We hire out rehabilitation equipment to hospitals and to patients recovering at home from knee and hip surgery. We need a continuous passive motion machine that lies on the bed and slowly bends and straightens one leg, knee and hip together.

1. Volume: 400 machines a year.
2. It carries a limb of 20 kg, left or right, without being rebuilt.
3. The knee moves from 10 degrees beyond straight to 120 degrees bent, at up to 2 degrees per second. The hip bends with it, to at least 75 degrees.
4. It fits thighs of 320 to 490 mm, hip joint to knee joint, and lower legs of 380 to 490 mm, knee joint to sole. Staff set both by hand.
5. The foot is held, and can be set 35 degrees up or down and turned 25 degrees either way.
6. Patients have fresh wounds at the hip. No hinge may sit beside the hip joint or in the groin.
7. The leg must stay where it is when power fails. The machine can be stopped from either side of the bed. Stops and end limits must work even if the software fails. If the leg resists, the machine must back off.
8. Staff set a treatment at the machine. The patient has a control on a cable of at least 1.5 m, which shows the same settings.
9. The base is at most 970 mm long without its mains lead. The machine is at most 450 mm wide without the patient's control, and weighs at most 11 kg, since one person carries it.
10. It runs on 100 to 240 V mains, draws at most 45 W at 230 V, and takes the standard detachable lead with an IEC 60320 C13 connector.
11. Staff wipe it down between patients. Cloth that touches the foot comes off for washing.
12. It will be submitted for approval to IEC 60601-1.

---

**A hip joint with nothing beside it**

The leg needs two joints, and one of them may not have a hinge. A thigh bar hinged beside the hip would be the simple answer, but on the inner side that hinge lies in the groin. So the thigh has to turn about a point in empty space.

I first consider a motor at the knee. With 100 N on the calf and 25 N on the foot, that hinge needs up to 100 × 0.158 + 25 × 0.55 = 30 N m. The gearbox would hang beside the leg, and the hip would still need a drive. One carriage sliding in a beam under the leg can move both joints, so I take that.

A V-shaped strut joins the carriage to the calf frame. Two telescopic stays rise from low pivots on the hip base to lugs under the calf tubes, 89 mm from the knee axis. The thigh frame hangs between the knee hinges and two curved links, 119 mm between centres, that pivot on the stays. The thigh then turns about a point roughly 100 mm beyond the stay pivots, on the patient's side and clear of the base. The side tubes are 266 mm apart, and the frame is symmetrical about the leg, so either leg fits.

The price is the thigh range. At the longest setting, the carriage's whole travel moves the knee axis by 530 mm, measured straight from end to end, while the thigh turns 94 degrees. It therefore follows a thigh of 530 / (2 sin 47°) = 362 mm. A 490 mm thigh needs 717 mm, which in proportion means some 210 mm more carriage travel than the 590 mm I have. The base is already 952 mm long against a limit of 970. I keep the length, and the shortfall stands until strut, stays and links are laid out anew for 717 mm of knee travel; the drive must move beside the beam, which adds mass. That saves at most the 164 mm it takes up behind the screw's bearing block, and 952 + 210 - 164 = 998 mm is still too long, so the linkage must also make do with less carriage travel, which is still to be shown.

**Pushing the leg**

The linkage is uneven. Near full bend the carriage moves up to 8 mm for each degree of the knee, and near straight little more than 1 mm. For 2 degrees per second the screw must give 16 mm/s, or 240 rpm at a lead of 4 mm. The gearmotor turns at 300 rpm unloaded. The full 210 mm of extra travel would raise the need to 240 × 800 / 590 = 325 rpm, so the new layout also needs a faster gearmotor, whose draw must be checked against the 45 W.

I estimate the largest thrust at 625 N, friction included, with the leg straight. That is still to be tested. A 12 x 4 ball screw at 90 % efficiency needs 625 × 4 / (2π × 0.9) = 442 N mm, and the 36 mm planetary gearmotor gives 600. A self-locking 12 x 3 trapezoidal screw would save the brake. At about 37 % efficiency, though, it needs 625 × 3 / (2π × 0.37) = 806 N mm, at a higher speed too.

The ball screw can be driven backwards, so the motor carries a power-off brake of 60 N mm. Ignoring friction, 625 N puts 398 N mm on the screw, or 21 N mm at the motor through a gearbox of an assumed 19:1.

At rated torque the thrust is 848 N, and the fixed overload cap lies at 1.25 A, or 1,060 N. With a root of about 9.5 mm and 670 mm between supports, the screw buckles at π² × 206,000 × 400 / 670² = 1,800 N. With 210 mm more travel it would buckle at about 1,050 N, below the cap, so the new layout needs a thicker screw, and a carriage with room for its larger nut. A preloaded pair of angular contact bearings takes the thrust at the motor. The hip end floats in a 608.

The ball nut floats on two shoulder screws and takes only thrust. Four acetal shoes in the beam's channels take the weight and the tilting.

The beam is a 6063 extrusion, 115 x 44 mm. One section gives the guide channels, two closed cable ways and the screw ports. At 265 m a year it justifies its own die, where a folded channel would need separate steel rails. Two rubber lips close its slot and part round the bevelled post.

**Frames that slide and clamp**

The stays are 304 tube and the calf tubes duplex steel, both 16 x 1.8 mm. A 12 mm rod slides in each on two plastic liners. Star knobs clamp on a flat, and a keeper screw in a keyway stops the rod at the ends of its travel even with the knob loose. Between them each stay's knob must hold up to 530 N by friction. That is to be worked out, and the flat notched if it falls short. The stays give 106 mm of travel and the calf 205 mm.

The stay rods are loaded hard. At 1,060 N with the leg straight, each hip pivot pushes with 530 N, 59 mm off the rod's axis. That is 31 N m, or about 190 MPa in the rod. It is close to the proof stress of 304 softened by welding, and the 10 mm spigot behind the weld would see 320 MPa without the weld's help, so this joint goes on the test list. If a fault drives the knee on its stop, the same 530 N passes up to 112 mm below each calf tube where it enters the strut's collar. That bends the tube with 59 N m, or 230 MPa, and is to be tested too. The stay rods and calf tubes are therefore duplex steel 1.4462, whose proof stress stays near 450 MPa after welding.

Each knee hinge is two equal A356 halves face to face. One casting pattern then serves 1,600 pieces a year. Plates are laser-cut and small shafts are turned, which suits this volume.

The housings need bosses, lips and domed shapes, so I mould them in ABS V0. For 400 sets I keep the tools simple: round holes in the covers' side walls are drilled afterwards, and only the mains switch gets a slide. The PP slings are moulded as well.

The foot sits on a bent aluminium yoke. Friction linings and hand knobs hold its tilt and its turn. The padded boot is fixed with hook tape and peels off for washing.

**Stopping without software**

A potentiometer in the left hinge reads the knee. Three limit switches stand behind it, and each bars its own direction at the motor bridge. The stays' angle reveals the knee's extension at every thigh setting, so a dog on one hip axle opens its switch at 10.6 to 11.4 degrees beyond straight. The first is 0.6 degrees past the working range, or 0.07 mm at the plunger, so play and bending under load must be worked out against it. A dog on the other axle opens its switch at 105 degrees of the stays, give or take 1.6 for the switch's 0.3 mm. That can end the bend of a 320 mm thigh early, so this dog needs a tappet screw too. The third opens 2.3 mm before the carriage meets the hip-end block. Stop pins in the knees come last, at -14 and 125 degrees.

Two latching stop buttons are wired in series with the motor relay and the brake. Pressing either one cuts the motor and drops the brake.

Overload is harder. At 8 mm per degree, 1,060 N would put over 480 N m on the knee. Even near straight, at little more than 1 mm, it would be over 60 N m, and the buyer's clinicians must still say what a healing knee may take. So a separate circuit lowers the trip level as the knee bends, by the knee sensor, and stops the drive if that signal leaves its range; the controller can only lower the level further. A sensor that sticks within its range would deceive this circuit, so the controller also stops the drive if the knee signal stands still while the encoder shows the carriage moving; to be tested. A trip bars that direction, so that the drive reverses.

The knee signal comes down a coiled lead to the hip base, then runs through the beam with the button and limit wires. The handset has its own 2 m cable. Both touchscreens are bought serial modules. A medical 24 V supply, fuses in both poles and an earthed chassis prepare for approval in hospitals.

**Building and opening it**

The screw, carriage and bearing blocks go into the beam first, then the chassis, motor and electronics, then the hip base and drive cover. The stays and leg frame follow. The hip cover is left off until the extension switch has been set by its tappet screw, with the whole linkage fitted. It then slides in under the frame. Its buttons and coiled lead unplug, so it can come off again for service.

**Against the brief**

- Volume: processes chosen for 400 a year; not costed.
- Limb of 20 kg, either leg: the motor has 1.36 times the estimated thrust; to be tested.
- Knee -10 to 120 degrees: reached at settings for thighs from about 320 mm up, with no margin at 320; to be tested. At shorter settings the hip limit comes first, and the shortest ends at about 111 degrees.
- Speed: 300 rpm unloaded against 240 needed up to a 360 mm thigh; to be tested under load. Longer thighs need up to 325, which this motor misses.
- Hip: met, about 86 degrees at the longest setting and more at shorter ones, against 75.
- Thigh 320 to 490 mm: missed above about 360 mm. The hinge follows longer thighs only roughly; I estimate it leaves a 430 mm thigh's knee axis by 70 mm at full bend.
- Knee to sole: met, 343 to 548 mm against 380 to 490.
- Foot: met, 42 degrees of tilt and 30 of turn each way, against 35 and 25.
- No hinge beside the hip joint: missed at full bend. The fixed pivots lie roughly 100 mm toward the foot, but with a 320 mm thigh the links' pivots on the stays swing to about 50 mm from the joint. Room at the groin is to be tested. The new layout must set these pivots farther up the stays, clear of the joint at every setting.
- Holding, stops and limits: provided in hardware; to be tested. Backing off depends on the trip levels along the knee's travel, which are still to be set by test.
- Controls: the cable is met, at 2 m against 1.5. Both places have a screen; that they show the same settings is up to the software and is to be tested.
- Base length: met, 952 mm against 970. Width: met, 396 mm over the thigh knobs against 450.
- Mass: missed. Base 6.3, carriage 0.5, stays 1.8, thigh 0.9, calf 1.4 and foot 1.2 make an estimated 12.1 kg. The drive plate is aluminium, as steel would add 0.4 kg. An aluminium hip plate would save another 0.4 kg, but it would bend three times as much under the stays, so it stays steel until the extension switch has been tried under load on an aluminium one. The other 0.7 kg, and some 1.4 kg for 210 mm more beam and a longer screw of 16 mm, must come out of beam, housings and frames, still to be worked out.
- Mains: 100 to 240 V and the C13 lead are met. The motor, brake and relay take 28 W and the screens 4 W, so about 38 W at an assumed 85 % supply efficiency; to be tested. At the 1.25 A cap it comes to 45 W without the board's own draw, so the cap must be lowered or the supply made more efficient.
- Wiping down: lips close the beam's slot and the boot comes off; resistance to disinfectants and to wetting at the seams is to be tested.
- IEC 60601-1: to be tested. Use at home brings in IEC 60601-1-11, which asks for Class II or internal power. The earthed chassis makes this Class I, so supply, wiring and insulation must be changed to Class II before release.

The new layout and the mass still to be saved are not in the model below. Both hold up its release: the layout for the patient's safety, the mass for whoever carries it. So do the change to Class II, which home use requires and the model also lacks, and the trip levels, since the knee is not protected until they are set.

design.py (build123d, millimetres) builds the pieces and their assembly, and ends with product, the parts list, where each made piece names the folder of its shop programs. Its other words: bodies: what moves as one, the first standing still; joins: how the copies of a body hold; joints: a tree, each at 0 in the pose drawn; stops: copies that meet at the end of a range; loops: pins that close a linkage; couples: gears, screws, belts and cables; followers: pushed along until they touch; springs: their two ends; order: each copy with the way it comes from, and how far; show: about six seconds of the product at work; bends: pressed aside as the other moves; carries: the load of its use; yearly: how many are made in a year; spec: the ratings, loads, sizes and flows of such a product; drives: what moves each axis; tools: tool points with their payload; unit: two parts of one bought reducer or screw; harnesses: wires and cables with their ends, holds and runs, cut to length. Part 1 of 4:

FILE: design.py
"""Knee and hip CPM machine. x runs from the hip to the foot; the patient's left is +y."""
from functools import cache
from math import atan2, copysign, cos, degrees, hypot, radians, sin, tan

from build123d import *


# Linkage, as it stands at 44 degrees of knee flexion
KNEE = (186, 304)  # x, z
HIP_PIVOT = (40, 24)
CALF_ANGLE, THIGH_ANGLE, STAY_ANGLE, YOKE_ANGLE = -11, 33, 29, -52
SIDE = 133  # from the middle to each side tube
SHORTER_THIGH, FULL_FLEXION, STRAIGHT_LEG = -14, -415, 100  # a patient's setting, and its carriage at 120 and at 0 degrees of the knee
THIGH_RANGE = (-70, 36)
CALF_RANGE = (-10, 195)
FOOT_TILT, FOOT_TURN = 42, 30  # each way
TUBE_D, TUBE_WALL, ROD_D = 16, 1.5, 12
SLIDE_WALL, LINER_D, LINER_SEAT = 1.8, 13, 38  # stays and calf are cold-drawn tube, in which each rod slides on two plastic liners
CALF_LINER_L, STAY_LINER_L, LINER_PRESS = 10, 5, 0.08  # the liners come this much over their reamed seats
KEEPER_D, KEYWAY_W, KEYWAY_DEPTH = 3, 4, 2.3  # a screw in a keyway of each rod stops the slide, however loose the knob
TUBE_SEAT, ROD_SEAT = 16.2, 12.05  # the tubes are bonded in theirs
RUNNING = 0.05  # taken off each journal that runs in a bush
SPRING_PIN_D = 3
FLAT_DEPTH, KNOB_STUD = 1.2, 6  # a knob bears on this flat of each rod
TICK_PITCH, TICK_W, TICK_DEPTH = 10, 1, 0.3  # length scales on the rods

# Knee hinge: two equal halves, face to face
KNEE_R, KNEE_T, KNEE_GAP = 23, 12, 0.25
SOCKET_D, SOCKET_END, SOCKET_FLOOR, SOCKET_PIN = 22, 52, 30, 36
KNEE_BORE, KNEE_RECESS_D, KNEE_RECESS, KNEE_JOURNAL = 10, 18, 4, 8
STOP_R, STOP_D, STOP_BORE, STOP_AT, STOP_L = 17, 6, 5.97, 30, 18  # stop pin, which the cap keeps in
KNEE_STOPS, GROOVE_W, GROOVE_DEPTH = (-14, 125), 6.4, 6.2  # its groove ends behind the limit switches
KNEE_PIN_END, KEY_W, KEY_DEPTH = 11.8, 1.5, 1.2  # slot that turns the sensor
BLADE, BLADE_SLIT = (3.6, 1.3, 1.3), 0.5  # the sensor's split blade enters it with room
BLADE_RIB_R, BLADE_RIB_PITCH, BLADE_SPRING = 0.25, 2.8, 0.04  # its ribs press on both walls, and spring each half in this far
CAP_T, SENSOR_CAP_T, CAP_SCREWS = 3, 9, [(-17, 0), (17, 0)]
SENSOR_D, SENSOR_T, LEAD_NOTCH, SENSOR_NOSE, SENSOR_NOSE_W = 22, 6, 5, 13, 4.8  # the nose that its lead leaves by keys the sensor in the notch
GROMMET_D, GROMMET_L, GROMMET_AT = 5.5, 6, 18  # the cap squeezes it on the lead, by a quarter of its wall
SENSOR_RING, SENSOR_POCKET = (19, 1.5), 7.2  # an O-ring, squeezed by a fifth, holds it down and keeps it from turning in the notch's play

# Calf frame: x from the knee toward the foot, y up
CALF_END, CALF_KNOB = 275, 257
STAY_LUG = (87, -20)
LUG_R, LUG_T, LUG_FOOT = 7, 6, 22
PIVOT_D, PIVOT_SEAT, FORK_GAP, FORK_W = 6, 8, 6.6, 14.6
STRUT_ROOT, STRUT_ANGLE = 220, -33
COLLAR_D, COLLAR_BACK, BRANCH_D, BRANCH_END, BRANCH_FLOOR, BRANCH_PIN = 24, 10, 23, 55, 30, 44
COLLAR_WEB, COLLAR_WEB_END, COLLAR_BOSS = 19, 49, 16
STRUT_KINK, STRUT_L, STRUT_FLAT, STRUT_BEND, STRUT_WALL = 88, 252, 55, 32, 3
STRUT_LUG_L, STRUT_LUG_T, STRUT_LUG_R = 20, 4, 8
ANKLE = 297
CALF_SLING, THIGH_SLING = 158, -152

# Thigh frame: x toward the knee, so its pieces lie at negative x
THIGH_TUBE_END, THIGH_STUD, THIGH_END, THIGH_END_L, THIGH_END_D = 168, 218, 227, 80, 12.7
BOW_AT, BOW_D, BOW_R, BOW_ANGLE, BOW_SHORT = 96, 10, 170, 40, 5.5
LINK_OUT, LINK_T, LINK_W, LINK_EYE, LINK_ARCH = 34, 6, 17, 10, 8
STUD_D, STUD_JOURNAL, LINK_SEAT, STUD_SPIGOT, STUD_END = 13, 10, 12, 8, 43

# Stays: x along the rod from the hip pivot
ROD_OFFSET, BRACKET_FACE, BRACKET_BACK, BRACKET_R, BRACKET_T = 59, 31, -3, 19, 15
STAY_ROD_L, ROD_SPIGOT_D, ROD_SPIGOT_L = 150, 10, 18
STAY_MOUTH, STAY_BOSS, STAY_KINK, STAY_BEND = 102, 111, 271, 40
HEAD_L, HEAD_SPIGOT, HEAD_SLOT = 18, 12, 12
AXLE_SCREWS = [(0, -11.5), (0, 11.5)]
AXLE_PIN, AXLE_PIN_L, AXLE_PIN_SEAT = (12, 0), 10, 5.5  # the bracket goes on its axle one way round only
AXLE_FLAT, HIP_BUSH_FLANGE, HIP_BUSH_SUNK = 5, 20, 0.6  # the flat clocks the dog, which runs on the sunk flange in line with its switch
AXLE_D, AXLE_SEAT, AXLE_FLANGE_D, AXLE_FLANGE_T, AXLE_NECK_D = 12, 14, 34, 5.5, 16
HIP_BLOCK_Y, HIP_BLOCK_W, HIP_BLOCK_X, HIP_BLOCK_TOP, HIP_FOOT_AT = 91, 20, (-12, 35), 12, -8  # a foot stands right under each block
HIP_BLOCK_SCREWS = [(24.5, 5), (24.5, 15)]  # along the block and across it

# Limit switches: x along the plunger from its free tip, y along the case
SWITCH_STROKE, SWITCH_OPENS = 3.3, 0.8  # it opens within 0.3 of this
PLUNGER_D, PLUNGER_OUT, SWITCH_H, SWITCH_Y, SWITCH_T = 2.2, 3.6, 10, (-4.5, 14), 5.3
SWITCH_HOLES, SWITCH_TAGS = [(10.6, -1.75), (10.6, 11.25)], [(16.6, 3), (16.6, 11)]
# The stays' angle tells the knee's extension and the hip's flexion at every thigh setting. A dog with a D-bore
# on each hip axle opens its switch at this angle. The extension dog does so by a tappet screw, which is set from above
# with the whole linkage fitted and the hip cover off; a quarter turn is 0.4 degrees of the stays.
EXTENSION_TRIP, FLEXION_TRIP = 2, 105  # the knee at -10.6 to -11.4 degrees; the hip at 105 to 106.5
DOG_T, DOG_R, DOG_TIP, DOG_PAST = 5, 10, 4.5, 3
TAPPET_L, TAPPET_OUT = 6, 1
EXTENSION_ARM, EXTENSION_LEAN, FLEXION_PLUNGER = 18, 15, (7, -10.5)

# Foot: x from the ankle toward the sole, y toward the toes
HUB_D, HUB_END, HUB_FLANGE_D, HUB_FLANGE_T, HUB_SPIGOT_D = 20, 10, 46, 3, 10
CLAMP_R, CLAMP_SLOT = 17, 6.4
CALF_ROD_L, ROD_PAST, ROD_LOCK_D = 261, 5, 5.2
ROD_FORK = SOCKET_PIN - ANKLE - CALF_RANGE[0]  # the rod's tail is forked round the socket's pin
YOKE_HALF, YOKE_T, YOKE_DEPTH, YOKE_R, YOKE_W, YOKE_BEND = 116.5, 5, 70, 32, 46, 20
FRICTION_T, KNOB_WASHER_T = 1, 1.6  # linings on both faces of each hub's flange, and under the footplate
SWIVEL_D, SWIVEL_STOP_D = 8, 6  # self-clinching studs under the footplate
SWIVEL_STOP = (YOKE_W + SWIVEL_STOP_D + 0.2) / 2 / cos(radians(FOOT_TURN))  # it meets the yoke's edge either way
FOOTPLATE_T, FOOTPLATE_BEND, HEEL_REST_W, HEEL_REST_TOP, HEEL_REST_R = 4, 6, 62, -8, 10
SOLE = YOKE_DEPTH - YOKE_T - FRICTION_T - FOOTPLATE_T
HEEL, TOE, BOOT_HALF, BOOT_R, PADDING_T = -36, 184, 51, 19, 4
BOOT_HIGH, BOOT_END = 58, 164  # the wall ends short of the toe, which is open for a foot of any length
BOOT_RIM = [(10, BOOT_HIGH), (60, 32), (132, 14), (BOOT_END, 8)]
WEBBING_T = 2
TOE_STRAP_AT, TOE_STRAP_TOP, TOE_STRAP_UNDER = 94, 6, 83
INSTEP_STRAP_AT, INSTEP_STRAP_TOP, FOOT_STRAP_W, STRAP_TIP_R = 4, -52, 50, 20

# Slings
CALF_SLING_L, THIGH_SLING_L, SLING_HALF, SLING_T, SLING_TOP = 160, 130, 114, 4, 10
SLING_R, SLING_ANGLE, SLING_EDGE_R, SLING_FLANK, SLING_FLARE, SLING_FLARE_L = 93, 59, 10, 3, 3, 12
STRAP_W, STRAP_PITCH, STRAP_SLOT, STRAP_TOP = 32, 66, 103, 15

# Beam and screw drive
BEAM_START, BEAM_END, BEAM_HALF, BEAM_Z, BEAM_TOP = 128, 790, 57.5, 16, 60
BEAM_L = BEAM_END - BEAM_START
SLOT_START, SLOT_END, SLOT_HALF, LIP_HALF = 150, 799, 7, 12
SLOT_CAP_L, SLOT_CAP_T, SLOT_CAP_SCREW = 12, 8, 5  # a screwed cap ends the lips at the drive
SCREW_Z, SCREW_D, LEAD, SHOULDER_IN = 35, 12, 4, 2
CHANNEL_H, CHANNEL_BACK, CABLE_WAY, WAY_FLOOR = 14, 44, (46.5, 55), 7
PORTS, PORT_DEPTH = [(y, z) for y in (-39, 39) for z in (-12.5, 13)], 17  # from the screw's axis
BLOCK_T, BLOCK_HALF, BLOCK_TOP, BLOCK_LIP_D = 16, 43.8, 19, 18
TONGUE_IN, TONGUE_H, TONGUE_L = 35, 13.4, 2  # two tongues in the guide channels centre each block sideways; the chassis under it sets its height
BEARING_BORE, BEARING_D, BEARING_W = 8, 22, 7  # a matched pair of 708 A at the motor and a 608 at the hip, seats H7
LEDGE_Y, LEDGE_W, LEDGE_Z, SWITCH_PROUD = -23.5, 21, 6.5, 3.1  # the end switch opens 2.3 before the carriage meets the block
RETAINER_T, RETAINER_SCREWS = 3, [(-16, 0), (16, 0)]
CARRIAGE_X, CARRIAGE_HALF, CARRIAGE_H = (-52, 20), 32, 30
NUT_FACE, NUT_D, NUT_L, NUT_PCD, NUT_BAY = -36, 24, 30, 32, 42  # SFU1204 ball nut
NUT_FLANGE_T, NUT_WASHER_T, NUT_ROOM, NUT_PLAY = 10, 0.5, 25, 0.1  # it floats and rocks on two shoulder screws, and takes only thrust
SHOE_X, SHOE_L, SHOE_T, SHOE_H, SHOE_RECESS, SHOE_RECESS_D = (-41.5, 9.5), 16, 13.8, 13.7, 6.5, 8  # milled to give this play in each batch of the section
SHOE_GROOVE = (SHOE_H + 0.05, 2)  # its walls carry the shoes and keep them level
POST_T, POST_X, POST_TAB, POST_FOOT_T = 6, (-12, 14), 16, 4
POST_NOSE = 2  # both edges are bevelled to part the lips
POST_FOOT_X, POST_FOOT_HALF = (-24, 18), 24
POST_SCREWS = [(x, y) for x in (-16, 10) for y in (-16.5, 16.5)]
UNDER_Y, WAY_Y = 22, sum(CABLE_WAY) / 2  # bolts into the bearing blocks and into the beam
SPACER_X, DRIVE_BOLT_X = (BEAM_START - BLOCK_T / 2, 195), (783, BEAM_END + BLOCK_T / 2)
SPACER_W, SPACER_L = 16, 113

# Chassis in the drive housing
PLATE_T, FOOT_H = 3, 5
DRIVE_PLATE = [(928, 118, 6), (807, 118, 6), (807, 57, 4), (777, 57, 6)]
DRIVE_FEET = [(x, y) for x in (818, 908) for y in (-102, 102)]
MOTOR_X, MOTOR_D, MOTOR_PILOT, MOTOR_PCD = 848, 36, 22, 28
GEARBOX_L, CAN_D, CAN_L, BRAKE_L, ENCODER_L = 33, 35.8, 57, 15, 8
MOUNT_T, MOUNT_LIFT, MOUNT_TOE, MOUNT_Y, MOUNT_TOP = 2, 2, 811, (22, 40), 54
MOUNT_SCREWS, BUSHING_SEAT = [(x, y) for x in (818, 833) for y in (-31, 31)], 7
CRADLE_X, CRADLE_T, CRADLE_W, MOTOR_SLOT = 914, 6, 34, 24  # a rubber cradle in the chassis carries the motor's tail
COUPLING_X, COUPLING_D, COUPLING_HUB = 830, 20, 10
INLET_AT, INLET_TURN, INLET_CUT, INLET_FLANGE = (940.5, 94, 38), 5, (32, 27.5), (36, 31)  # IEC 60320 C14
INLET_T, INLET_BRACKET_W, INLET_BRACKET_TOP, INLET_TOE, INLET_FOOT_W = 1.5, 46, 17.5, 28, 36
INLET_CHEEK_L, INLET_CHEEK_TIP = 40, 8  # two folded cheeks stand on the chassis and take the plug's push
INLET_SCREWS = [(-19, -13), (-19, 13)]
BOARD_AT, BOARD_SIZE, BOARD_T, STANDOFF_H = (878, -81), (96, 74), 1.6, 6
BOARD_HOLES = [(x, y) for x in (-43.5, 43.5) for y in (-32.5, 32.5)]
BOARD_PLUGS = {  # series, x, y and angle on the board, nets
    "J1": ("VH", (-24, 30, 0), ["24V_IN", "GND"]),
    "J2": ("VH", (9, 30, 0), ["MOTOR_B", "MOTOR_A", "STOP", "BRAKE"]),
    "J3": ("XH", (30, 31, 0), ["+5V", "GND", "ENC_A", "ENC_B"]),
    "J4": ("XH", (25, -29, 0), ["+5V", "PANEL_TX", "PANEL_RX", "GND", "-"]),
    "J5": ("XH", (-22, -30, 0), ["HAND_5V", "HAND_TX", "HAND_RX", "GND", "-", "-"]),
    "J6": ("XH", (-40, 2, 90), ["+24V", "STOP", "+5V", "KNEE", "GND", "+5V", "FLEX_OK", "EXTEND_OK"]),
}
SUPPLY_AT, SUPPLY_SIZE = (858, 79), (50.8, 76.2)  # 2 x 3 inch open frame
SUPPLY_PITCH = (44.45, 69.85)  # its holes stand 1/8 inch from each edge
SUPPLY_HOLES = [(i * SUPPLY_PITCH[0] / 2, j * SUPPLY_PITCH[1] / 2) for i in (-1, 1) for j in (-1, 1)]
EARTH_AT, LOCK_WASHER_T, LUG_EYE_T = (912, 50), 0.5, 0.8
BOARD_WINDOW_AT, BOARD_WINDOW = (866, -78), (66, 46)  # under the mains supply the earthed chassis is closed, and baffles the vents
VENT_L, VENT_W, VENT_PITCH, NOSE_VENTS_X = 28, 2, 6, 936

# Drive housing; each plan is the half at +y, as corners (x, y, radius)
WALL, SEAM_Z, LIP_H, BLEND_R, NECK_BLEND_R = 3, 28, 2, 4, 1.5
SKIRT_T, SEAM_PLAY = 1.3, 0.6  # each cover's skirt stands this far off its tray's lip, for the scatter of their shrinkage
GATE_W, HANDSET_GATE_W, GATE_LAP, GATE_ROOM = 12, 6, 1.4, 0.6  # a gate laps a shell's rim; the other shell has a pocket for its vestige
WINGS = [(950, 0, 500), (938, 146, 24), (862, 158, 400), (786, 158, 20), (806, 0, 400)]
ISLAND = [(970, 45, 80), (915, 97, 100), (820, 97, 0)]
NECK = [(822, 90, 0), (800, 90, 20), (766, 56, 40), (757, 0, 200)]
WINGS_TOP, ISLAND_TOP, NECK_TOP = (805, 85.5, 7), (828, 82.7, 3), 67  # x, z, slope
CROWN_FLAT, CROWN_R = 72, 380
TOWERS, TOWER_TOP = [(x, s * y) for x, y in ((813, 135), (916, 129)) for s in (-1, 1)], 48
SCREEN_X, SCREEN_SIZE, SCREEN_STANDOFF = 886, (66, 109), 5.5
GLASS, GASKET_T = (76, 121, 4.8), 1  # the gasket is squeezed to 0.7 between glass and housing
SCREEN_SCREWS = [(x, y) for x in (-36, 36) for y in (-66.5, 66.5)]
SURROUND, FILM_T = [(58, 68, 42), (-43, 68, 6), (-34, 0, 450)], 0.5
SEAL_W, SEAL_H, SEAL_T, DRIVE_SEAL_X, HIP_SEAL_X = 18, 16, 0.3, 864, 68  # seals across the seams
ROCKER_Y, SOCKET_Y, PANEL_Z, ROCKER_CUT, HANDSET_SOCKET_D = 112, -107, 54, (19.2, 22), 12

# Hip base
HIP_Z, HIP_SEAM_Z = FOOT_H + PLATE_T, HIP_PIVOT[1]
SADDLE = [(220, 0, 150), (210, 62, 30), (187, 90, 40), (95, 119, 100), (18, 119, 12), (18, 80, 12), (72, 68, 60), (101, 28, 55)]
LOBE = [(207, 60, 0), (193, 118, 45), (135, 146, 70), (80, 125, 9), (96, 84, 0)]
LOBE_TOP, SADDLE_TOP, SADDLE_R, DISH_R = 32, (185, 68), 500, 480
HIP_PLATE_INSET, HIP_PLATE_WINDOW = 4, (45, 84)  # the window lies between the spacers, where the beam carries the load
EAR_WINDOW = [(78, 111.5, 1), (27.5, 111.5, 1), (27.5, 85.5, 1), (78, 74.5, 1)]  # the block and its switch stand on the plate here
HIP_FEET = [(x, s * y) for x, y in ((HIP_PIVOT[0] + HIP_FOOT_AT, HIP_BLOCK_Y + HIP_BLOCK_W / 2), (165, 78)) for s in (-1, 1)]
HIP_COVER_SCREWS = [(x, s * y) for x, y in ((100, 103), (191, 68)) for s in (-1, 1)]
BUTTON_X, BUTTON_Z, BUTTON_D, GLAND_X, GLAND_Z, GLAND_D = 142, 47, 16, 168, 53, 10
COIL_D, LEAD_D, COIL_TURNS, COIL_TIE, COIL_BULGE = 14, 3.5, 46, -62, 30

# Handset: x toward its cable, z out of its screen
HANDSET_AT, HANDSET_TURN, HANDSET_TILT = (668, -212), 82, 30
HANDSET = [(57, 0, 700), (51, 90, 16), (-54, 97, 15), (-54, 50, 10), (-48, 41, 10)]
HANDSET_WALL, HANDSET_FRONT, HANDSET_BACK, HANDSET_EDGE, HANDSET_SCREEN_X = 2.5, 15, 17, 7, 3
HANDSET_RIM, HANDSET_STEP = 8.5, 0.5
HANDSET_GATE_AT = 0.6  # of the way from the cable to each corner
HANDSET_SCREWS, RELIEF_D = [(x, y) for x in (-34, 30) for y in (-79, 79)], 8
CORD_CLAMP_X, CORD_CLAMP_PITCH, CORD_CLAMP_T, CORD_CLAMP_GAP = 47.5, 14, 3.5, 3  # a screwed bar squeezes the cable to this on a rib
HANDSET_CABLE_D = 3.8
STAND_X, STAND_HALF, STAND_LUG, STAND_D, STAND_SEAT = 14, 33, 4, 2.5, 2.6
STAND_LEG, STAND_STOP_L, STAND_RIB_T, STAND_RIB_H, STAND_GAP = 39, 11, 3, 14, 2.9
DETENT, DETENT_L, DETENT_R = 0.8, 8, 1  # each leg springs this far over a rib, which holds it open, and folded by friction

CLEARANCE = {2: 2.4, 3: 3.4, 4: 4.5, 5: 5.5, 6: 6.6}
PILOT_D, SCREEN_PILOT_D, PILOT_DEPTH = 2.3, 1.75, 5.6  # for thread-forming screws of 2.9 and, at the screens, 2.2
CIRCLIPS = {8: (7.6, 0.8), 10: (9.6, 1), 12: (11.5, 1)}  # DIN 471: groove diameter, ring thickness
E_CLIP = (5, 0.7)  # DIN 6799
LOW, HIGH = (Align.CENTER, Align.CENTER, Align.MIN), (Align.CENTER, Align.CENTER, Align.MAX)
SIDES = (1, -1)  # right, left: the way out along z of a link's frame


def polar(r, angle):
    return Vector(r * cos(radians(angle)), r * sin(radians(angle)))


def bearing_of(v):
    return degrees(atan2(v.Y, v.X))


def link_frame(x, z, angle):
    """A frame in the middle plane: x along the link, y above it, z to the patient's right."""
    return Pos(x, 0, z) * Rot(90, 0, 0) * Rot(0, 0, angle)


def point(frame, *xyz):
    return (frame * Pos(*xyz)).position


def way(frame, *xyz):
    return point(frame, *xyz) - frame.position


def facing(origin, direction, x_dir=None):
    return Plane(origin=origin, x_dir=x_dir, z_dir=direction).location


def on_wall(a, b, share, z0, z, draft):
    """A frame on the drafted wall that runs from corner a to corner b: z out of it, y along it."""
    a, b = Vector(*a[:2], z), Vector(*b[:2], z)
    run = (b - a).normalized()
    out, lean = Vector(run.Y, -run.X), tan(radians(draft))
    normal = (out + Vector(0, 0, lean)).normalized()
    return facing(a + (b - a) * share - out * lean * (z - z0), normal, run.cross(normal))


CALF, THIGH, STAY = link_frame(*KNEE, CALF_ANGLE), link_frame(*KNEE, THIGH_ANGLE), link_frame(*HIP_PIVOT, STAY_ANGLE)
STRUT = CALF * Pos(STRUT_ROOT, 0) * Rot(0, 0, STRUT_ANGLE)
STRUT_EYE = STRUT * Pos(STRUT_L, 0) * Rot(0, 0, -STRUT_ANGLE - CALF_ANGLE) * Pos(STRUT_LUG_L, 0)
CARRIAGE = Pos(STRUT_EYE.position.X, 0, SCREW_Z)
CARRIAGE_RANGE = [round(x - face - CARRIAGE.position.X, 1) for x, face in zip((BEAM_START, BEAM_END), CARRIAGE_X)]  # from bearing block to bearing block
POST_H = STRUT_EYE.position.Z - SCREW_Z - CARRIAGE_H / 2 - POST_FOOT_T
STAY_TIP = point(STAY.inverse() * CALF, *STAY_LUG)
STAY_RISE = STAY_TIP - Vector(STAY_KINK, ROD_OFFSET)
STAY_HEAD = STAY * Pos(STAY_TIP) * Rot(0, 0, bearing_of(STAY_RISE))
BOSS = STAY * Pos(STAY_BOSS, ROD_OFFSET)
LINK_SPAN = point(THIGH.inverse() * BOSS, 0, 0) + Vector(THIGH_STUD, 0)
LINK, LINK_L = THIGH * Pos(-THIGH_STUD, 0) * Rot(0, 0, bearing_of(LINK_SPAN)), LINK_SPAN.length
YOKE = CALF * Pos(ANKLE, 0) * Rot(0, 0, YOKE_ANGLE - CALF_ANGLE)
BLOCKS = [Pos(BEAM_END, 0, SCREW_Z), Pos(BEAM_START, 0, SCREW_Z) * Rot(0, 0, 180)]
HIP = link_frame(*HIP_PIVOT, 0)
END_SWITCH = Pos(-SWITCH_PROUD, LEDGE_Y - sum(SWITCH_Y) / 2, LEDGE_Z)  # on the bearing block
EXTENSION_SWITCH = Rot(0, 0, EXTENSION_LEAN) * Pos(EXTENSION_ARM, SWITCH_OPENS, HIP_BLOCK_W) * Rot(0, 0, -90)  # on the left hip block
FLEXION_SWITCH = Pos(*FLEXION_PLUNGER, -SWITCH_T)  # on the right one
MOTOR = facing((MOTOR_X, 0, SCREW_Z), (-1, 0, 0), (0, 0, 1))
INLET = Pos(INLET_AT) * Rot(0, 0, INLET_TURN)
SCREEN = Pos(ISLAND_TOP[0], 0, ISLAND_TOP[1]) * Rot(0, ISLAND_TOP[2], 0) * Pos(SCREEN_X - ISLAND_TOP[0], 0)
COVER_DRAFT, TRAY_DRAFT, DRAFT = 5, 10, 3
ROCKER = on_wall(WINGS[3], WINGS[4], 1 - ROCKER_Y / WINGS[3][1], SEAM_Z, PANEL_Z, COVER_DRAFT)
SOCKET = on_wall(WINGS[4], (WINGS[3][0], -WINGS[3][1]), -SOCKET_Y / WINGS[3][1], SEAM_Z, PANEL_Z, COVER_DRAFT)
FLANK, FLANK_RUN = SADDLE[2:4], SADDLE[2][0] - SADDLE[3][0]
BUTTONS = [on_wall(*[(x, -y) for x, y, _ in FLANK[::-1]], (BUTTON_X - FLANK[1][0]) / FLANK_RUN, HIP_SEAM_Z, BUTTON_Z, COVER_DRAFT),
           on_wall(*FLANK, (FLANK[0][0] - BUTTON_X) / FLANK_RUN, HIP_SEAM_Z, BUTTON_Z, COVER_DRAFT)]
GLAND = on_wall(*FLANK, (FLANK[0][0] - GLAND_X) / FLANK_RUN, HIP_SEAM_Z, GLAND_Z, COVER_DRAFT)
HANDSET_LEAN = Rot(0, 0, HANDSET_TURN) * Rot(0, -HANDSET_TILT, 0)
HANDSET_HEEL = (HANDSET[2][0] + HANDSET_EDGE + (HANDSET_BACK - HANDSET_EDGE) * tan(radians(DRAFT)), 0, HANDSET_EDGE - HANDSET_BACK)
HAND = Pos(*HANDSET_AT, HANDSET_EDGE - point(HANDSET_LEAN, *HANDSET_HEEL).Z) * HANDSET_LEAN
STAND_SPLAY = HANDSET_TILT + degrees(atan2((STAND_GAP - STAND_D) / 2, STAND_RIB_H - STAND_LUG))  # from upright, on its stops
STAND = HAND * Pos(STAND_X, 0, -HANDSET_BACK - STAND_LUG) * Rot(0, 90 + HANDSET_TILT - STAND_SPLAY, 0)
STAND_L = (STAND.position.Z - STAND_D / 2) / cos(radians(STAND_SPLAY))


# Outlines and paths

def both_sides(half):
    return half + [(x, -y, r) for x, y, r in half[::-1] if y]


def rounded(corners, inset=0):
    """A face from corners (x, y, radius) that run anticlockwise, drawn in all round by inset."""
    spots, arcs, edges = [Vector(x, y) for x, y, _ in corners], [], []
    for before, at, after, (_, _, r) in zip(spots[-1:] + spots, spots, spots[1:] + spots, corners):
        a, b = (at - before).normalized(), (after - at).normalized()
        half = atan2(a.cross(b).Z, a.dot(b)) / 2
        inward = Vector(-(a + b).Y, (a + b).X).normalized()
        at, r = at + inward * (inset / cos(half)), r and max(r - inset * copysign(1, half), 0)
        reach = r * abs(tan(half))
        arcs.append((at - a * reach, at + inward * copysign(r / cos(half) - r, half), at + b * reach))
    for arc, following in zip(arcs, arcs[1:] + arcs):
        if arc[0] != arc[2]:
            edges.append(Edge.make_three_point_arc(*arc))
        edges.append(Edge.make_line(arc[2], following[0]))
    return Face(Wire(edges))


def route(spots, radius):
    """A path through spots with its corners bent to radius: (start, heading, [(straight, bend, radius), ...])."""
    legs = [Vector(*b) - Vector(*a) for a, b in zip(spots, spots[1:])]
    bends = [(bearing_of(b) - bearing_of(a) + 180) % 360 - 180 for a, b in zip(legs, legs[1:])] + [0]
    taken = [0] + [radius * abs(tan(radians(bend / 2))) for bend in bends]
    return spots[0], bearing_of(legs[0]), [(leg.length - a - b, bend, radius) for leg, bend, a, b in zip(legs, bends, taken, taken[1:])]


def trace_path(path, aside=0):
    """The edges of a path, or of its parallel so far to the left."""
    start, heading, moves = path
    at, edges = Vector(*start) + polar(aside, heading + 90), []
    for straight, bend, radius in moves:
        edges.append(Edge.make_line(at, at + polar(straight, heading)))
        at += polar(straight, heading)
        if bend:
            r = copysign(radius, bend) - aside
            centre = at + polar(r, heading + 90)
            arc = [centre + polar(r, heading - 90 + bend * share) for share in (0, 0.5, 1)]
            edges.append(Edge.make_three_point_arc(*arc))
            at, heading = arc[2], heading + bend
    return edges


def strip(path, thickness):
    """The section of a bent strip."""
    left, right = trace_path(path, thickness / 2), trace_path(path, -thickness / 2)
    return Face(Wire([*right, Edge.make_line(right[-1] @ 1, left[-1] @ 1), *left[::-1], Edge.make_line(left[0] @ 0, right[0] @ 0)]))


def bent(path, d, wall=0):
    line = Wire(trace_path(path))
    with BuildPart() as tube:
        with BuildSketch(Plane(origin=path[0], z_dir=polar(1, path[1]))):
            Circle(d / 2)
            if wall:
                Circle(d / 2 - wall, mode=Mode.SUBTRACT)
        sweep(path=line)
    return tube.part


def turned(profile):
    """A solid about z from its outline (diameter, z), given from one end to the other."""
    with BuildPart() as piece:
        with BuildSketch(Plane.XZ):
            Polygon((0, profile[0][1]), *[(d / 2, z) for d, z in profile], (0, profile[-1][1]), align=None)
        revolve(axis=Axis.Z)
    return piece.part


def holes(places, d, depth, countersink=0):
    """Holes in the part being built."""
    with Locations(*places):
        Cylinder(d / 2, depth, align=HIGH, mode=Mode.SUBTRACT)
        if countersink:
            Cone(0, countersink / 2, countersink / 2, align=HIGH, mode=Mode.SUBTRACT)


def pilots(places, depth, d=PILOT_D):
    """Cored holes for thread-forming screws."""
    with Locations(*places):
        Cone(d / 2 - depth * tan(radians(0.6)), d / 2, depth, align=HIGH, mode=Mode.SUBTRACT)


def at_height(spots, z):
    return [Pos(x, y, z) for x, y in spots]


def from_below(spots, z):
    return [Pos(x, y, z) * Rot(180, 0, 0) for x, y in spots]


def shifted(spots, by):
    return [(x + by[0], y + by[1]) for x, y in spots]


def bolt_circle(d):
    return [tuple(polar(d / 2, 45 + 90 * k))[:2] for k in range(4)]


def sunk(size):
    """Countersink for an ISO 10642 head."""
    return 2.24 * size


def drafted(plan, z, height, draft, inset=0, top=None, edge=0):
    """A body that narrows from its plan at z, up or down; top trims it, edge rounds its far rim."""
    with BuildPart() as body:
        loft([Pos(0, 0, z + h) * rounded(plan, inset + h * tan(radians(draft))) for h in (0, abs(height))], ruled=True)
        if top:
            add(top, mode=Mode.INTERSECT)
        if edge:
            walls = [f for f in body.faces() if f.bounding_box().min.Z < z + 0.01]
            fillet([e for f in walls for e in f.edges() if e.bounding_box().min.Z > z + 1], edge)
        if height < 0:
            mirror(about=Plane.XY.offset(z), mode=Mode.REPLACE)
    return body.part


def blend_in(body, piece, z, radius=BLEND_R):
    """Adds a piece to the body being built, and rounds the crease between them above z."""
    skins = body.part.shell(), piece.shell()
    add(piece)
    fillet([e for e in body.edges() if (e @ 0.5).Z > z + 0.01 and max(skin.distance_to(e @ 0.5) for skin in skins) < 0.01], radius)


# Drive housing

def crown(x, z, slope, inset):
    """All that lies under a sloping top which is flat in the middle and falls away to both sides."""
    with BuildPart() as under:
        with BuildSketch(Plane(Pos(x, 0, z) * Rot(0, slope, 0) * Plane.YZ.location)):
            with Locations((0, -CROWN_R)):
                SlotCenterToCenter(2 * CROWN_FLAT, 2 * (CROWN_R - inset))
        extrude(amount=250, both=True)
    return under.part


@cache
def cover_body(inset):
    with BuildPart() as body:
        add(drafted(both_sides(WINGS), SEAM_Z, 70, COVER_DRAFT, inset, crown(*WINGS_TOP, inset), 7 - inset))
        island = drafted(both_sides(ISLAND), SEAM_Z, 70, DRAFT, inset, crown(*ISLAND_TOP, inset), 5 - inset)
        add(island) if inset else blend_in(body, island, SEAM_Z)
        neck = drafted(both_sides(NECK), SEAM_Z, NECK_TOP - SEAM_Z - inset, DRAFT, inset, edge=4 - inset)
        blend_in(body, neck, SEAM_Z, NECK_BLEND_R + inset)
    return body.part


@cache
def tray_body(inset):
    with BuildPart() as body:
        for plan in (WINGS, ISLAND, NECK):
            add(drafted(both_sides(plan), SEAM_Z, FOOT_H + inset - SEAM_Z, TRAY_DRAFT, inset, edge=5 - inset))
    return body.part


DRIVE_PLANS = [both_sides(plan) for plan in (WINGS, ISLAND, NECK)]


def seam_step(inset, height, plans=DRIVE_PLANS, z=SEAM_Z):
    with BuildPart() as step:
        with BuildSketch(Plane.XY.offset(z)):
            add([rounded(plan, inset) for plan in plans])
        extrude(amount=height)
    return step.part


def seam_rebate(*seam):
    return seam_step(SKIRT_T, LIP_H + 0.3, *seam)  # takes the tray's lip


def seam_lip(*seam):
    with BuildPart() as lip:
        add(seam_step(SKIRT_T + SEAM_PLAY, LIP_H, *seam))
        add(seam_step(WALL, LIP_H, *seam), mode=Mode.SUBTRACT)
    return lip.part


def beam_opening(x0, x1, z):
    """The arch by which a cover drops over the beam."""
    flare = (BEAM_TOP - z) * tan(radians(1))
    with BuildPart() as arch:
        with BuildSketch(Plane((x0, 0, 0), (0, 0, 1), (1, 0, 0))):
            add(rounded(both_sides([(BEAM_TOP + 0.4, 20, 0), (BEAM_TOP - 7, BEAM_HALF + 0.4, 8), (z, BEAM_HALF + 0.4 + flare, 0)])))
        extrude(amount=x1 - x0)
    return arch.part


def seam_notch(frame, width, z, through, seam=SEAM_Z):
    """A notch with draft, from the seam up or down to z."""
    start = seam + copysign(LIP_H + 1, seam - z)
    flare = abs(z - start) * tan(radians(1))
    with BuildPart() as notch:
        with BuildSketch(Plane(Pos(0, 0, -frame.position.Z) * frame * Plane.YZ.location)):
            Polygon((-width / 2 - flare, start), (width / 2 + flare, start), (width / 2, z), (-width / 2, z), align=None)
        extrude(amount=through, both=True)
    return notch.part


def gate_pocket(gate, width=GATE_W):
    """Room in a rim for the vestige of the other shell's gate, whose frame has x pointing out of the seam."""
    with BuildPart() as pocket:
        with BuildSketch(Plane(gate)):
            Rectangle(2 * GATE_LAP + GATE_ROOM, width + 2)
        extrude(amount=GATE_ROOM, both=True, taper=DRAFT)
    return pocket.part


def cover_notches():
    return [beam_opening(NECK[-1][0] - 5, BEAM_END - 10, SEAM_Z - 1), seam_notch(INLET, INLET_BRACKET_W + 0.6, INLET_AT[2] + INLET_BRACKET_TOP + 0.3, 6)]


def tray_notches():
    return [seam_notch(Pos(NECK[-2][0], 0), 2 * BEAM_HALF + 0.8, BEAM_Z - 0.4, 14), seam_notch(INLET, INLET_BRACKET_W + 0.6, BEAM_Z - 0.4, 6), gate_pocket(DRIVE_GATE)]


def post_slot(x0, x1):
    with BuildPart() as slot:
        with BuildSketch(Plane.XY.offset(BEAM_TOP - 1)):
            with Locations(((x0 + x1) / 2, 0)):
                RectangleRounded(x1 - x0, 2 * LIP_HALF + 1, 6)
        extrude(amount=12, taper=-2)
    return slot.part


def screen_seat(frame, wall):
    """Window and bosses for a screen module behind the face that frame lies on."""
    with Locations(*[frame * place for place in at_height(SCREEN_SCREWS, 1 - wall)]):
        Cone(2.3, 2.9, SCREEN_STANDOFF + 1, align=HIGH)
    with BuildSketch(Plane(frame).offset(-wall - 1)) as window:
        RectangleRounded(*SCREEN_SIZE, 1)
    extrude(window.sketch, amount=wall + 2, taper=-12, mode=Mode.SUBTRACT)


def screen_pilots(frame, wall):
    return [frame * place for place in from_below(SCREEN_SCREWS, -wall - SCREEN_STANDOFF)]


def rocker_window():
    with BuildPart() as window:
        with BuildSketch(Plane(ROCKER).offset(-WALL - 0.2)):
            Rectangle(ROCKER_CUT[0] + 0.2, ROCKER_CUT[1])
        extrude(amount=2 * WALL, taper=-8)
    return window.part


def drive_cover_moulding():
    with BuildPart() as bosses:
        with Locations(*at_height(TOWERS, TOWER_TOP)):
            Cone(3, 3.5, 40, align=LOW)
        add(cover_body(WALL / 2), mode=Mode.INTERSECT)
    with BuildPart() as cover:
        add(cover_body(0))
        add(cover_body(WALL), mode=Mode.SUBTRACT)
        add(seam_rebate(), mode=Mode.SUBTRACT)
        add(bosses.part)
        pilots(from_below(TOWERS, TOWER_TOP), 12)
        add([*cover_notches(), post_slot(NECK[-1][0] - 20, SLOT_END)], mode=Mode.SUBTRACT)
        screen_seat(SCREEN, WALL)
        add(rocker_window(), mode=Mode.SUBTRACT)
    return cover.part


def make_drive_cover():
    with BuildPart() as cover:
        add(drive_cover_moulding())
        holes([SOCKET * Pos(0, 0, 1)], HANDSET_SOCKET_D + 0.2, WALL + 2)
        holes(screen_pilots(SCREEN, WALL), SCREEN_PILOT_D, PILOT_DEPTH)
    return cover.part


def wells(places, mouth_d, floor_d, depth):
    """The room for a screw's head and its driver."""
    with BuildPart() as room:
        with Locations(*places):
            Cone(mouth_d / 2, floor_d / 2, depth, align=LOW)
    return room.part


def tower_wells():
    return wells(at_height(TOWERS, FOOT_H), 9, 7, TOWER_TOP - FOOT_H - WALL)


def make_drive_tray():
    with BuildPart() as tray:
        add(tray_body(0))
        add(tray_body(WALL), mode=Mode.SUBTRACT)
        add(seam_lip())
        add(tray_notches(), mode=Mode.SUBTRACT)
        with Locations(*at_height(TOWERS, FOOT_H)):  # the cover's screws sit deep in these
            Cone(6.5, 5.5, TOWER_TOP - FOOT_H, align=LOW)
        add(tower_wells(), mode=Mode.SUBTRACT)
        holes(at_height(TOWERS, TOWER_TOP), CLEARANCE[3], WALL)
        with Locations(*at_height(DRIVE_FEET, FOOT_H + WALL)):  # between feet and chassis
            Cone(4.8, 4.5, BEAM_Z - PLATE_T - FOOT_H - WALL, align=LOW)
        holes(at_height(DRIVE_FEET, BEAM_Z), CLEARANCE[3], BEAM_Z)
        with BuildSketch(Plane.XY.offset(FOOT_H + WALL)):  # vents under the board and the supply, and for the motor's heat and the buzzer's sound
            with Locations(BOARD_WINDOW_AT, SUPPLY_AT), GridLocations(0, VENT_PITCH, 1, 6):
                SlotOverall(VENT_L, VENT_W)
            with Locations((NOSE_VENTS_X, 0)), GridLocations(0, VENT_PITCH, 1, 17):
                SlotOverall(VENT_L / 2, VENT_W)
        extrude(amount=-WALL, mode=Mode.SUBTRACT)
    return tray.part


def make_screen_surround():
    with BuildPart() as film:
        with BuildSketch():
            add(rounded(both_sides(SURROUND)))
            RectangleRounded(*SCREEN_SIZE, 1, mode=Mode.SUBTRACT)
        extrude(amount=FILM_T)
    return film.part


def make_screen_gasket():
    with BuildPart() as gasket:
        with BuildSketch():
            RectangleRounded(*GLASS[:2], 1)
            RectangleRounded(SCREEN_SIZE[0] + 1, SCREEN_SIZE[1] + 1, 1, mode=Mode.SUBTRACT)
        extrude(amount=GASKET_T)
    return gasket.part


SEAL_PATH = route([tuple(polar(SEAL_H / 2, -90 - TRAY_DRAFT))[:2], (0, 0), tuple(polar(SEAL_H / 2, 90 + COVER_DRAFT))[:2]], 1.5 * SEAL_T)


def make_seam_seal():
    with BuildPart() as seal:
        extrude(strip(SEAL_PATH, SEAL_T), amount=SEAL_W / 2, both=True)
    return seal.part


def seal_places(plan, x, z):
    """Across the seam of a plan at x, on both sides."""
    rim = rounded(both_sides(plan)).outer_wire()
    a, b = [max(rim.intersect(Plane.YZ.offset(x + s * SEAL_W / 4)), key=lambda spot: spot.Y) for s in SIDES]
    lean = bearing_of(Vector(a) - Vector(b))
    return [Pos(x, s * (a.Y + b.Y + SEAL_T) / 2, z) * Rot(0, 0, s * (90 + lean)) * Rot(90, 0, 0) for s in SIDES]


DRIVE_SEALS, HIP_SEALS = seal_places(WINGS, DRIVE_SEAL_X, SEAM_Z), seal_places(SADDLE, HIP_SEAL_X, HIP_SEAM_Z)
DRIVE_GATE, HIP_GATE = [seals[0] * Pos(-SEAL_T / 2, 0) * Rot(-90, 0, 0) for seals in (DRIVE_SEALS, HIP_SEALS)]  # each cover is gated behind its left seal


# Hip base

LOBES = [LOBE, [(x, -y, r) for x, y, r in LOBE[::-1]]]
HIP_PLANS = [both_sides(SADDLE), *LOBES]
HIP_SEAM, HIP_FLOOR = (HIP_PLANS, HIP_SEAM_Z), HIP_Z + WALL


@cache
def hip_body(inset):
    """A saddle, dished across and falling toward the patient, with a low guard under each stop button."""
    x, z = SADDLE_TOP
    with BuildPart() as dish:
        with BuildSketch(Plane((x, 0, z - SADDLE_R), (0, 1, 0), (-1, 0, 0))):
            Rectangle(2 * SIDE, SADDLE_R + 40, align=(Align.CENTER, Align.MIN))
            with Locations((0, SADDLE_R + DISH_R)):
                Circle(DISH_R + inset, mode=Mode.SUBTRACT)
        revolve(axis=Axis((x, 0, z - SADDLE_R), (0, 1, 0)))
    with BuildPart() as body:
        add(drafted(both_sides(SADDLE), HIP_SEAM_Z, 64, COVER_DRAFT, inset, dish.part, 6 - inset))
        for plan in LOBES:
            lobe = drafted(plan, HIP_SEAM_Z, LOBE_TOP - HIP_SEAM_Z - inset, COVER_DRAFT, inset, edge=6 - inset)
            add(lobe) if inset else blend_in(body, lobe, HIP_SEAM_Z)
    return body.part


@cache
def hip_tray_body(inset):
    with BuildPart() as body:
        for plan in HIP_PLANS:
            add(drafted(plan, HIP_SEAM_Z, HIP_Z + inset - HIP_SEAM_Z, TRAY_DRAFT, inset, edge=4 - inset))
    return body.part


def axle_notches():
    """Cover and tray close round both axles."""
    with BuildPart() as axles:
        with Locations(*[HIP * Pos(0, 0, s * SADDLE[4][1]) for s in SIDES]):
            Cylinder(AXLE_NECK_D / 2 + 0.8, 4 * WALL)
    return axles.solids()


def hip_notches():
    return [beam_opening(SADDLE[1][0] - 14, SADDLE[0][0] + 5, HIP_SEAM_Z - 1), *axle_notches()]


def hip_tray_notches():
    lip_gaps = [seam_notch(Pos(HIP_PIVOT[0], s * SADDLE[4][1]) * Rot(0, 0, 90), AXLE_NECK_D + 1.6, HIP_SEAM_Z - 1, 2 * WALL, HIP_SEAM_Z) for s in SIDES]
    return [seam_notch(Pos(SADDLE[1][0], 0), 2 * BEAM_HALF + 0.8, BEAM_Z - 0.4, 14, HIP_SEAM_Z), *axle_notches(), *lip_gaps, gate_pocket(HIP_GATE)]


def make_hip_tray():
    with BuildPart() as tray:
        add(hip_tray_body(0))
        add(hip_tray_body(WALL), mode=Mode.SUBTRACT)
        add(seam_lip(*HIP_SEAM))
        add(hip_tray_notches(), mode=Mode.SUBTRACT)
        with BuildSketch(Plane.XY.offset(HIP_Z)):  # blocks and spacers reach the plate through these
            add(rounded(EAR_WINDOW))
            mirror(about=Plane.XZ)
            with Locations(*[(x, 0) for x in SPACER_X]):
                RectangleRounded(SPACER_W + 1, SPACER_L + 1, 1)
        extrude(amount=WALL + 0.5, taper=-1, mode=Mode.SUBTRACT)
        with Locations(*at_height(HIP_COVER_SCREWS, HIP_FLOOR)):  # the cover's screws clamp these on the plate
            Cone(4, 3.6, HIP_SEAM_Z - HIP_FLOOR, align=LOW)
        pilots(at_height(HIP_COVER_SCREWS, HIP_SEAM_Z), HIP_SEAM_Z - HIP_Z, CLEARANCE[3] + 0.2)
        holes(at_height(HIP_FEET[2:], HIP_FLOOR), CLEARANCE[3], WALL)
    return tray.part


def hip_cover_moulding():
    with BuildPart() as bosses:
        with Locations(*at_height(HIP_COVER_SCREWS, HIP_SEAM_Z)):
            Cone(2.8, 3.4, 60, align=LOW)
        add(hip_body(WALL / 2), mode=Mode.INTERSECT)
    with BuildPart() as cover:
        add(hip_body(0))
        add(hip_body(WALL), mode=Mode.SUBTRACT)
        add(seam_rebate(*HIP_SEAM), mode=Mode.SUBTRACT)
        add([*hip_notches(), post_slot(SLOT_START, SADDLE[0][0] + 20)], mode=Mode.SUBTRACT)
        add(bosses.part)
        pilots(from_below(HIP_COVER_SCREWS, HIP_SEAM_Z), 14)
    return cover.part


def make_hip_cover():
    with BuildPart() as cover:
        add(hip_cover_moulding())
        holes([frame * Pos(0, 0, 1) for frame in BUTTONS], BUTTON_D + 0.2, WALL + 2)
        holes([GLAND * Pos(0, 0, 1)], GLAND_D + 0.2, WALL + 2)
    return cover.part


# Handset

@cache
def handset_body(height, inset):
    return drafted(both_sides(HANDSET), 0, height - copysign(inset, height), DRAFT, inset, edge=HANDSET_EDGE - inset)


HANDSET_SCREEN = Pos(HANDSET_SCREEN_X, 0, HANDSET_FRONT)
RELIEF = facing((rounded(both_sides(HANDSET)).bounding_box().max.X, 0, 0), (1, 0, 0))
BACK_GATE, FRONT_GATE = [on_wall(*wall, share, 0, 0, 0) * Rot(0, -90, 0)  # on the edge that the cable leaves
                         for wall, share in ((HANDSET[:2], HANDSET_GATE_AT), ((both_sides(HANDSET)[-1], HANDSET[0]), 1 - HANDSET_GATE_AT))]
CORD_CLAMP_HOLES = [(CORD_CLAMP_X, s * CORD_CLAMP_PITCH / 2) for s in SIDES]


def make_handset_front():
    with BuildPart() as shell:
        add(handset_body(HANDSET_FRONT, 0))
        add(handset_body(HANDSET_FRONT, HANDSET_WALL), mode=Mode.SUBTRACT)
        extrude(Pos(0, 0, HANDSET_FRONT) * rounded(both_sides(HANDSET), HANDSET_RIM), amount=-HANDSET_STEP, mode=Mode.SUBTRACT)
        screen_seat(HANDSET_SCREEN, HANDSET_WALL)
        pilots(screen_pilots(HANDSET_SCREEN, HANDSET_WALL), PILOT_DEPTH, SCREEN_PILOT_D)
        with Locations(*HANDSET_SCREWS):
            Cone(3, 3.3, HANDSET_FRONT - HANDSET_WALL + 0.5, align=LOW)
        pilots(from_below(HANDSET_SCREWS, 0), HANDSET_FRONT - HANDSET_WALL)
        with Locations(*CORD_CLAMP_HOLES):  # bosses and rib of the cord clamp
            Cone(2.4, 2.7, HANDSET_FRONT - HANDSET_WALL + 0.5, align=LOW)
        with BuildSketch(Plane((CORD_CLAMP_X, 0, CORD_CLAMP_GAP / 2))):
            Rectangle(1.5, CORD_CLAMP_PITCH)
        extrude(amount=HANDSET_FRONT - HANDSET_WALL - 1, taper=-0.6)
        pilots(from_below(CORD_CLAMP_HOLES, 0), HANDSET_FRONT - HANDSET_WALL, SCREEN_PILOT_D)
        holes([RELIEF * Pos(0, 0, 1)], RELIEF_D, HANDSET_WALL + 2)
        add(gate_pocket(BACK_GATE, HANDSET_GATE_W), mode=Mode.SUBTRACT)
    return shell.part


def handset_wells():
    return wells(at_height(HANDSET_SCREWS, -HANDSET_BACK), 7.2, 6.4, HANDSET_BACK - HANDSET_WALL)

def handset_back_moulding():
    with BuildPart() as shell:
        add(handset_body(-HANDSET_BACK, 0))
        add(handset_body(-HANDSET_BACK, HANDSET_WALL), mode=Mode.SUBTRACT)
        with Locations(*at_height(HANDSET_SCREWS, -HANDSET_BACK)):
            Cone(5.4, 5, HANDSET_BACK, align=LOW)
        add(handset_wells(), mode=Mode.SUBTRACT)
        holes(at_height(HANDSET_SCREWS, 0), CLEARANCE[3], HANDSET_WALL)
        holes([RELIEF * Pos(0, 0, 1)], RELIEF_D, HANDSET_WALL + 2)
        add(gate_pocket(FRONT_GATE, HANDSET_GATE_W), mode=Mode.SUBTRACT)
        with BuildSketch(Plane((STAND_X, 0, -HANDSET_BACK), (1, 0, 0), (0, 0, -1))):  # lugs of the stand
            with GridLocations(0, 2 * STAND_HALF, 1, 2):
                RectangleRounded(12, 3, 1)
        extrude(amount=2 * STAND_LUG, taper=1)
        with BuildSketch(Plane((STAND_X, 0, -HANDSET_BACK - STAND_RIB_H))):
            with Locations(((STAND_GAP + STAND_STOP_L) / 2, 0)), GridLocations(0, 2 * STAND_LEG, 1, 2):  # its legs lean on these past centre
                RectangleRounded(STAND_STOP_L, STAND_RIB_T, 0.6)
            with Locations((-(STAND_GAP + DETENT_L) / 2, 0)), GridLocations(0, 2 * (STAND_LEG - DETENT) + STAND_D + STAND_RIB_T, 1, 2):  # detents
                RectangleRounded(DETENT_L, STAND_RIB_T, DETENT_R)
        extrude(amount=STAND_RIB_H, taper=-0.6)
    return shell.part


STAND_EYES = [facing((STAND_X, s * (STAND_HALF + 1.5), -HANDSET_BACK - STAND_LUG), (0, s, 0)) for s in SIDES]


def make_handset_back():
    with BuildPart() as shell:
        add(handset_back_moulding())
        holes(STAND_EYES, STAND_SEAT, 4)
    return shell.part


STAND_PATH = route([(0, STAND_HALF - 5), (0, STAND_LEG), (STAND_L, STAND_LEG), (STAND_L, -STAND_LEG), (0, -STAND_LEG), (0, 5 - STAND_HALF)], 5)


def make_handset_stand():
    return bent(STAND_PATH, STAND_D)  # props the handset up, or hangs it on the bed


# Knee hinge

SOCKET_MOUTH = facing((SOCKET_END, 0, 0), (1, 0, 0))
STOP_SEAT = Pos(polar(STOP_R, STOP_AT) + (0, 0, KNEE_T))
STOP_ARC = Edge.make_circle(STOP_R, Plane.XY, *[180 - STOP_AT + angle for angle in KNEE_STOPS])


def knee_casting(stock=0):
    with BuildPart() as half:
        Cylinder(KNEE_R, 2 * (KNEE_T + stock), rotation=(0, 0, 180))
        with BuildSketch(Plane.YZ):
            Circle(SOCKET_D / 2)
        extrude(amount=SOCKET_END)
        fillet(half.edges().filter_by(GeomType.BSPLINE), 0.8)
        chamfer(half.edges().sort_by(Axis.X)[-1], 0.6)
        holes([Pos(0, 0, KNEE_GAP - stock)], 2 * KNEE_R + 1, 2 * KNEE_T)  # the other half turns here
    return half.part


def make_knee_half():
    with BuildPart() as half:
        add(knee_casting())
        holes([Pos(0, 0, KNEE_T)], KNEE_BORE, KNEE_T)
        holes([Pos(0, 0, KNEE_T)], KNEE_RECESS_D, KNEE_RECESS)
        holes(at_height(CAP_SCREWS, KNEE_T), 3, KNEE_T)
        holes([STOP_SEAT], STOP_BORE, KNEE_T)
        with BuildSketch(Plane.XY.offset(KNEE_GAP)):
            SlotArc(STOP_ARC, GROOVE_W)
        extrude(amount=GROOVE_DEPTH, mode=Mode.SUBTRACT)
        holes([SOCKET_MOUTH], TUBE_SEAT, SOCKET_END - SOCKET_FLOOR, TUBE_SEAT + 1)
        holes([Pos(SOCKET_PIN, 0, SOCKET_D)], SPRING_PIN_D, 2 * SOCKET_D)
    return half.part


def clip_groove(d, z, way_out=1):
    """Outline of a journal's DIN 471 groove that begins at z."""
    floor, t = CIRCLIPS[d]
    far = z + way_out * (t + 0.1)
    return [(d - RUNNING, z), (floor, z), (floor, far), (d - RUNNING, far)]


KNEE_SEAT = KNEE_T - KNEE_RECESS
KNEE_CLIP = KNEE_SEAT + 1.3
KNEE_PIN = [(14, KNEE_SEAT + 2.5), (14, KNEE_SEAT), (KNEE_BORE + 0.04, KNEE_SEAT), (KNEE_BORE + 0.04, 1), (KNEE_BORE - 0.6, 0.5), (KNEE_JOURNAL - RUNNING, 0.5),
            *clip_groove(KNEE_JOURNAL, -KNEE_CLIP, -1), (KNEE_JOURNAL - RUNNING, 0.4 - KNEE_PIN_END), (KNEE_JOURNAL - 0.8, -KNEE_PIN_END)]


def make_knee_pin():
    with BuildPart() as pin:
        add(turned(KNEE_PIN))
        with Locations((0, 0, -KNEE_PIN_END)):
            Box(KNEE_JOURNAL, KEY_W, KEY_DEPTH, align=LOW, mode=Mode.SUBTRACT)
    return pin.part


def cap_outline(thickness):
    return [(2 * KNEE_R, 0), (2 * KNEE_R, thickness - 1), (2 * KNEE_R - 2, thickness)]


def make_knee_cap(thickness=CAP_T):
    with BuildPart() as cap:
        add(turned(cap_outline(thickness)))
        holes(at_height(CAP_SCREWS, thickness), CLEARANCE[3], thickness, sunk(3))
    return cap.part


def make_sensor_cap():
    with BuildPart() as cap:
        add(make_knee_cap(SENSOR_CAP_T))
        holes(from_below([(0, 0)], 0), SENSOR_D + 0.2, SENSOR_POCKET)
        Box(LEAD_NOTCH, 2 * KNEE_R, LEAD_NOTCH, align=(Align.CENTER, Align.MAX, Align.MIN), mode=Mode.SUBTRACT)
    return cap.part


# Calf frame

def side_tube(end, wall):
    """A tube along x that is pinned in a knee socket."""
    with BuildPart() as tube:
        with BuildSketch(Plane.YZ.offset(SOCKET_FLOOR)):
            Circle(TUBE_D / 2)
            Circle(TUBE_D / 2 - wall, mode=Mode.SUBTRACT)
        extrude(amount=end - SOCKET_FLOOR)
        holes([Pos(SOCKET_PIN, 0, TUBE_D)], SPRING_PIN_D, 2 * TUBE_D)
    return tube.part


CALF_MOUTH = facing((CALF_END, 0, 0), (1, 0, 0))


def make_calf_tube():
    with BuildPart() as tube:
        add(side_tube(CALF_END, SLIDE_WALL))
        holes([CALF_MOUTH], LINER_D, LINER_SEAT, LINER_D + 0.8)
        holes(from_below([(CALF_KNOB, 0)], -TUBE_D), CLEARANCE[KEEPER_D], TUBE_D)
        holes([Pos(CALF_KNOB, 0, TUBE_D)], CLEARANCE[6], TUBE_D)  # the knob's stud reaches the rod here
    return tube.part


def make_calf_lug():
    top = -STAY_LUG[1] - TUBE_D / 2
    with BuildPart() as lug:
        with BuildSketch():
            Circle(LUG_R)
            Polygon((-LUG_R, 0), (LUG_R, 0), (LUG_FOOT / 2, top), (-LUG_FOOT / 2, top), align=None)
            Circle(PIVOT_SEAT / 2, mode=Mode.SUBTRACT)
        extrude(amount=LUG_T / 2, both=True)
    return lug.part


COLLAR_FRONT, COLLAR_KNOB = CALF_END - STRUT_ROOT, CALF_KNOB - STRUT_ROOT
COLLAR_MOUTH, BRANCH = facing((-COLLAR_BACK, 0, 0), (-1, 0, 0)), facing(polar(BRANCH_END, STRUT_ANGLE), polar(1, STRUT_ANGLE))


def collar_casting(side):
    with BuildPart() as collar:
        with BuildSketch(Plane.YZ.offset(-COLLAR_BACK)):
            Circle(COLLAR_D / 2)
        extrude(amount=COLLAR_BACK + COLLAR_FRONT)
        with Locations(facing((COLLAR_KNOB, 0, 0), (0, 0, side))):
            Cone(10, 6, COLLAR_BOSS, align=LOW)
        fillet(collar.edges().filter_by(GeomType.BSPLINE), 1.5)
        with Locations(BRANCH):
            Cylinder(BRANCH_D / 2, BRANCH_END, align=HIGH)
        with BuildSketch():
            Polygon((0, 0), tuple(polar(BRANCH_END - 1, STRUT_ANGLE))[:2], (COLLAR_WEB_END, -BRANCH_D), (COLLAR_WEB_END, 0), align=None)
        extrude(amount=COLLAR_WEB / 2, both=True)
    return collar.part


def make_right_collar():
    with BuildPart() as collar:
        add(collar_casting(1))
        holes([COLLAR_MOUTH], TUBE_SEAT, COLLAR_BACK + COLLAR_FRONT, TUBE_SEAT + 1)
        holes([BRANCH], TUBE_SEAT, BRANCH_END - BRANCH_FLOOR, TUBE_SEAT + 1)
        holes([Pos(COLLAR_KNOB, 0, COLLAR_BOSS)], 6, COLLAR_BOSS)
        holes(from_below([(COLLAR_KNOB, 0)], -COLLAR_D / 2), KEEPER_D, COLLAR_D / 2)
        holes([Pos(polar(BRANCH_PIN, STRUT_ANGLE)) * Pos(0, 0, BRANCH_D)], SPRING_PIN_D, 2 * BRANCH_D)
    return collar.part


def make_left_collar():
    with BuildPart() as collar:
        mirror(make_right_collar(), about=Plane.XY)
    return collar.part


STRUT_PINS = [facing((BRANCH_PIN, s * (SIDE + TUBE_D / 2), 0), (0, s, 0)) for s in SIDES]
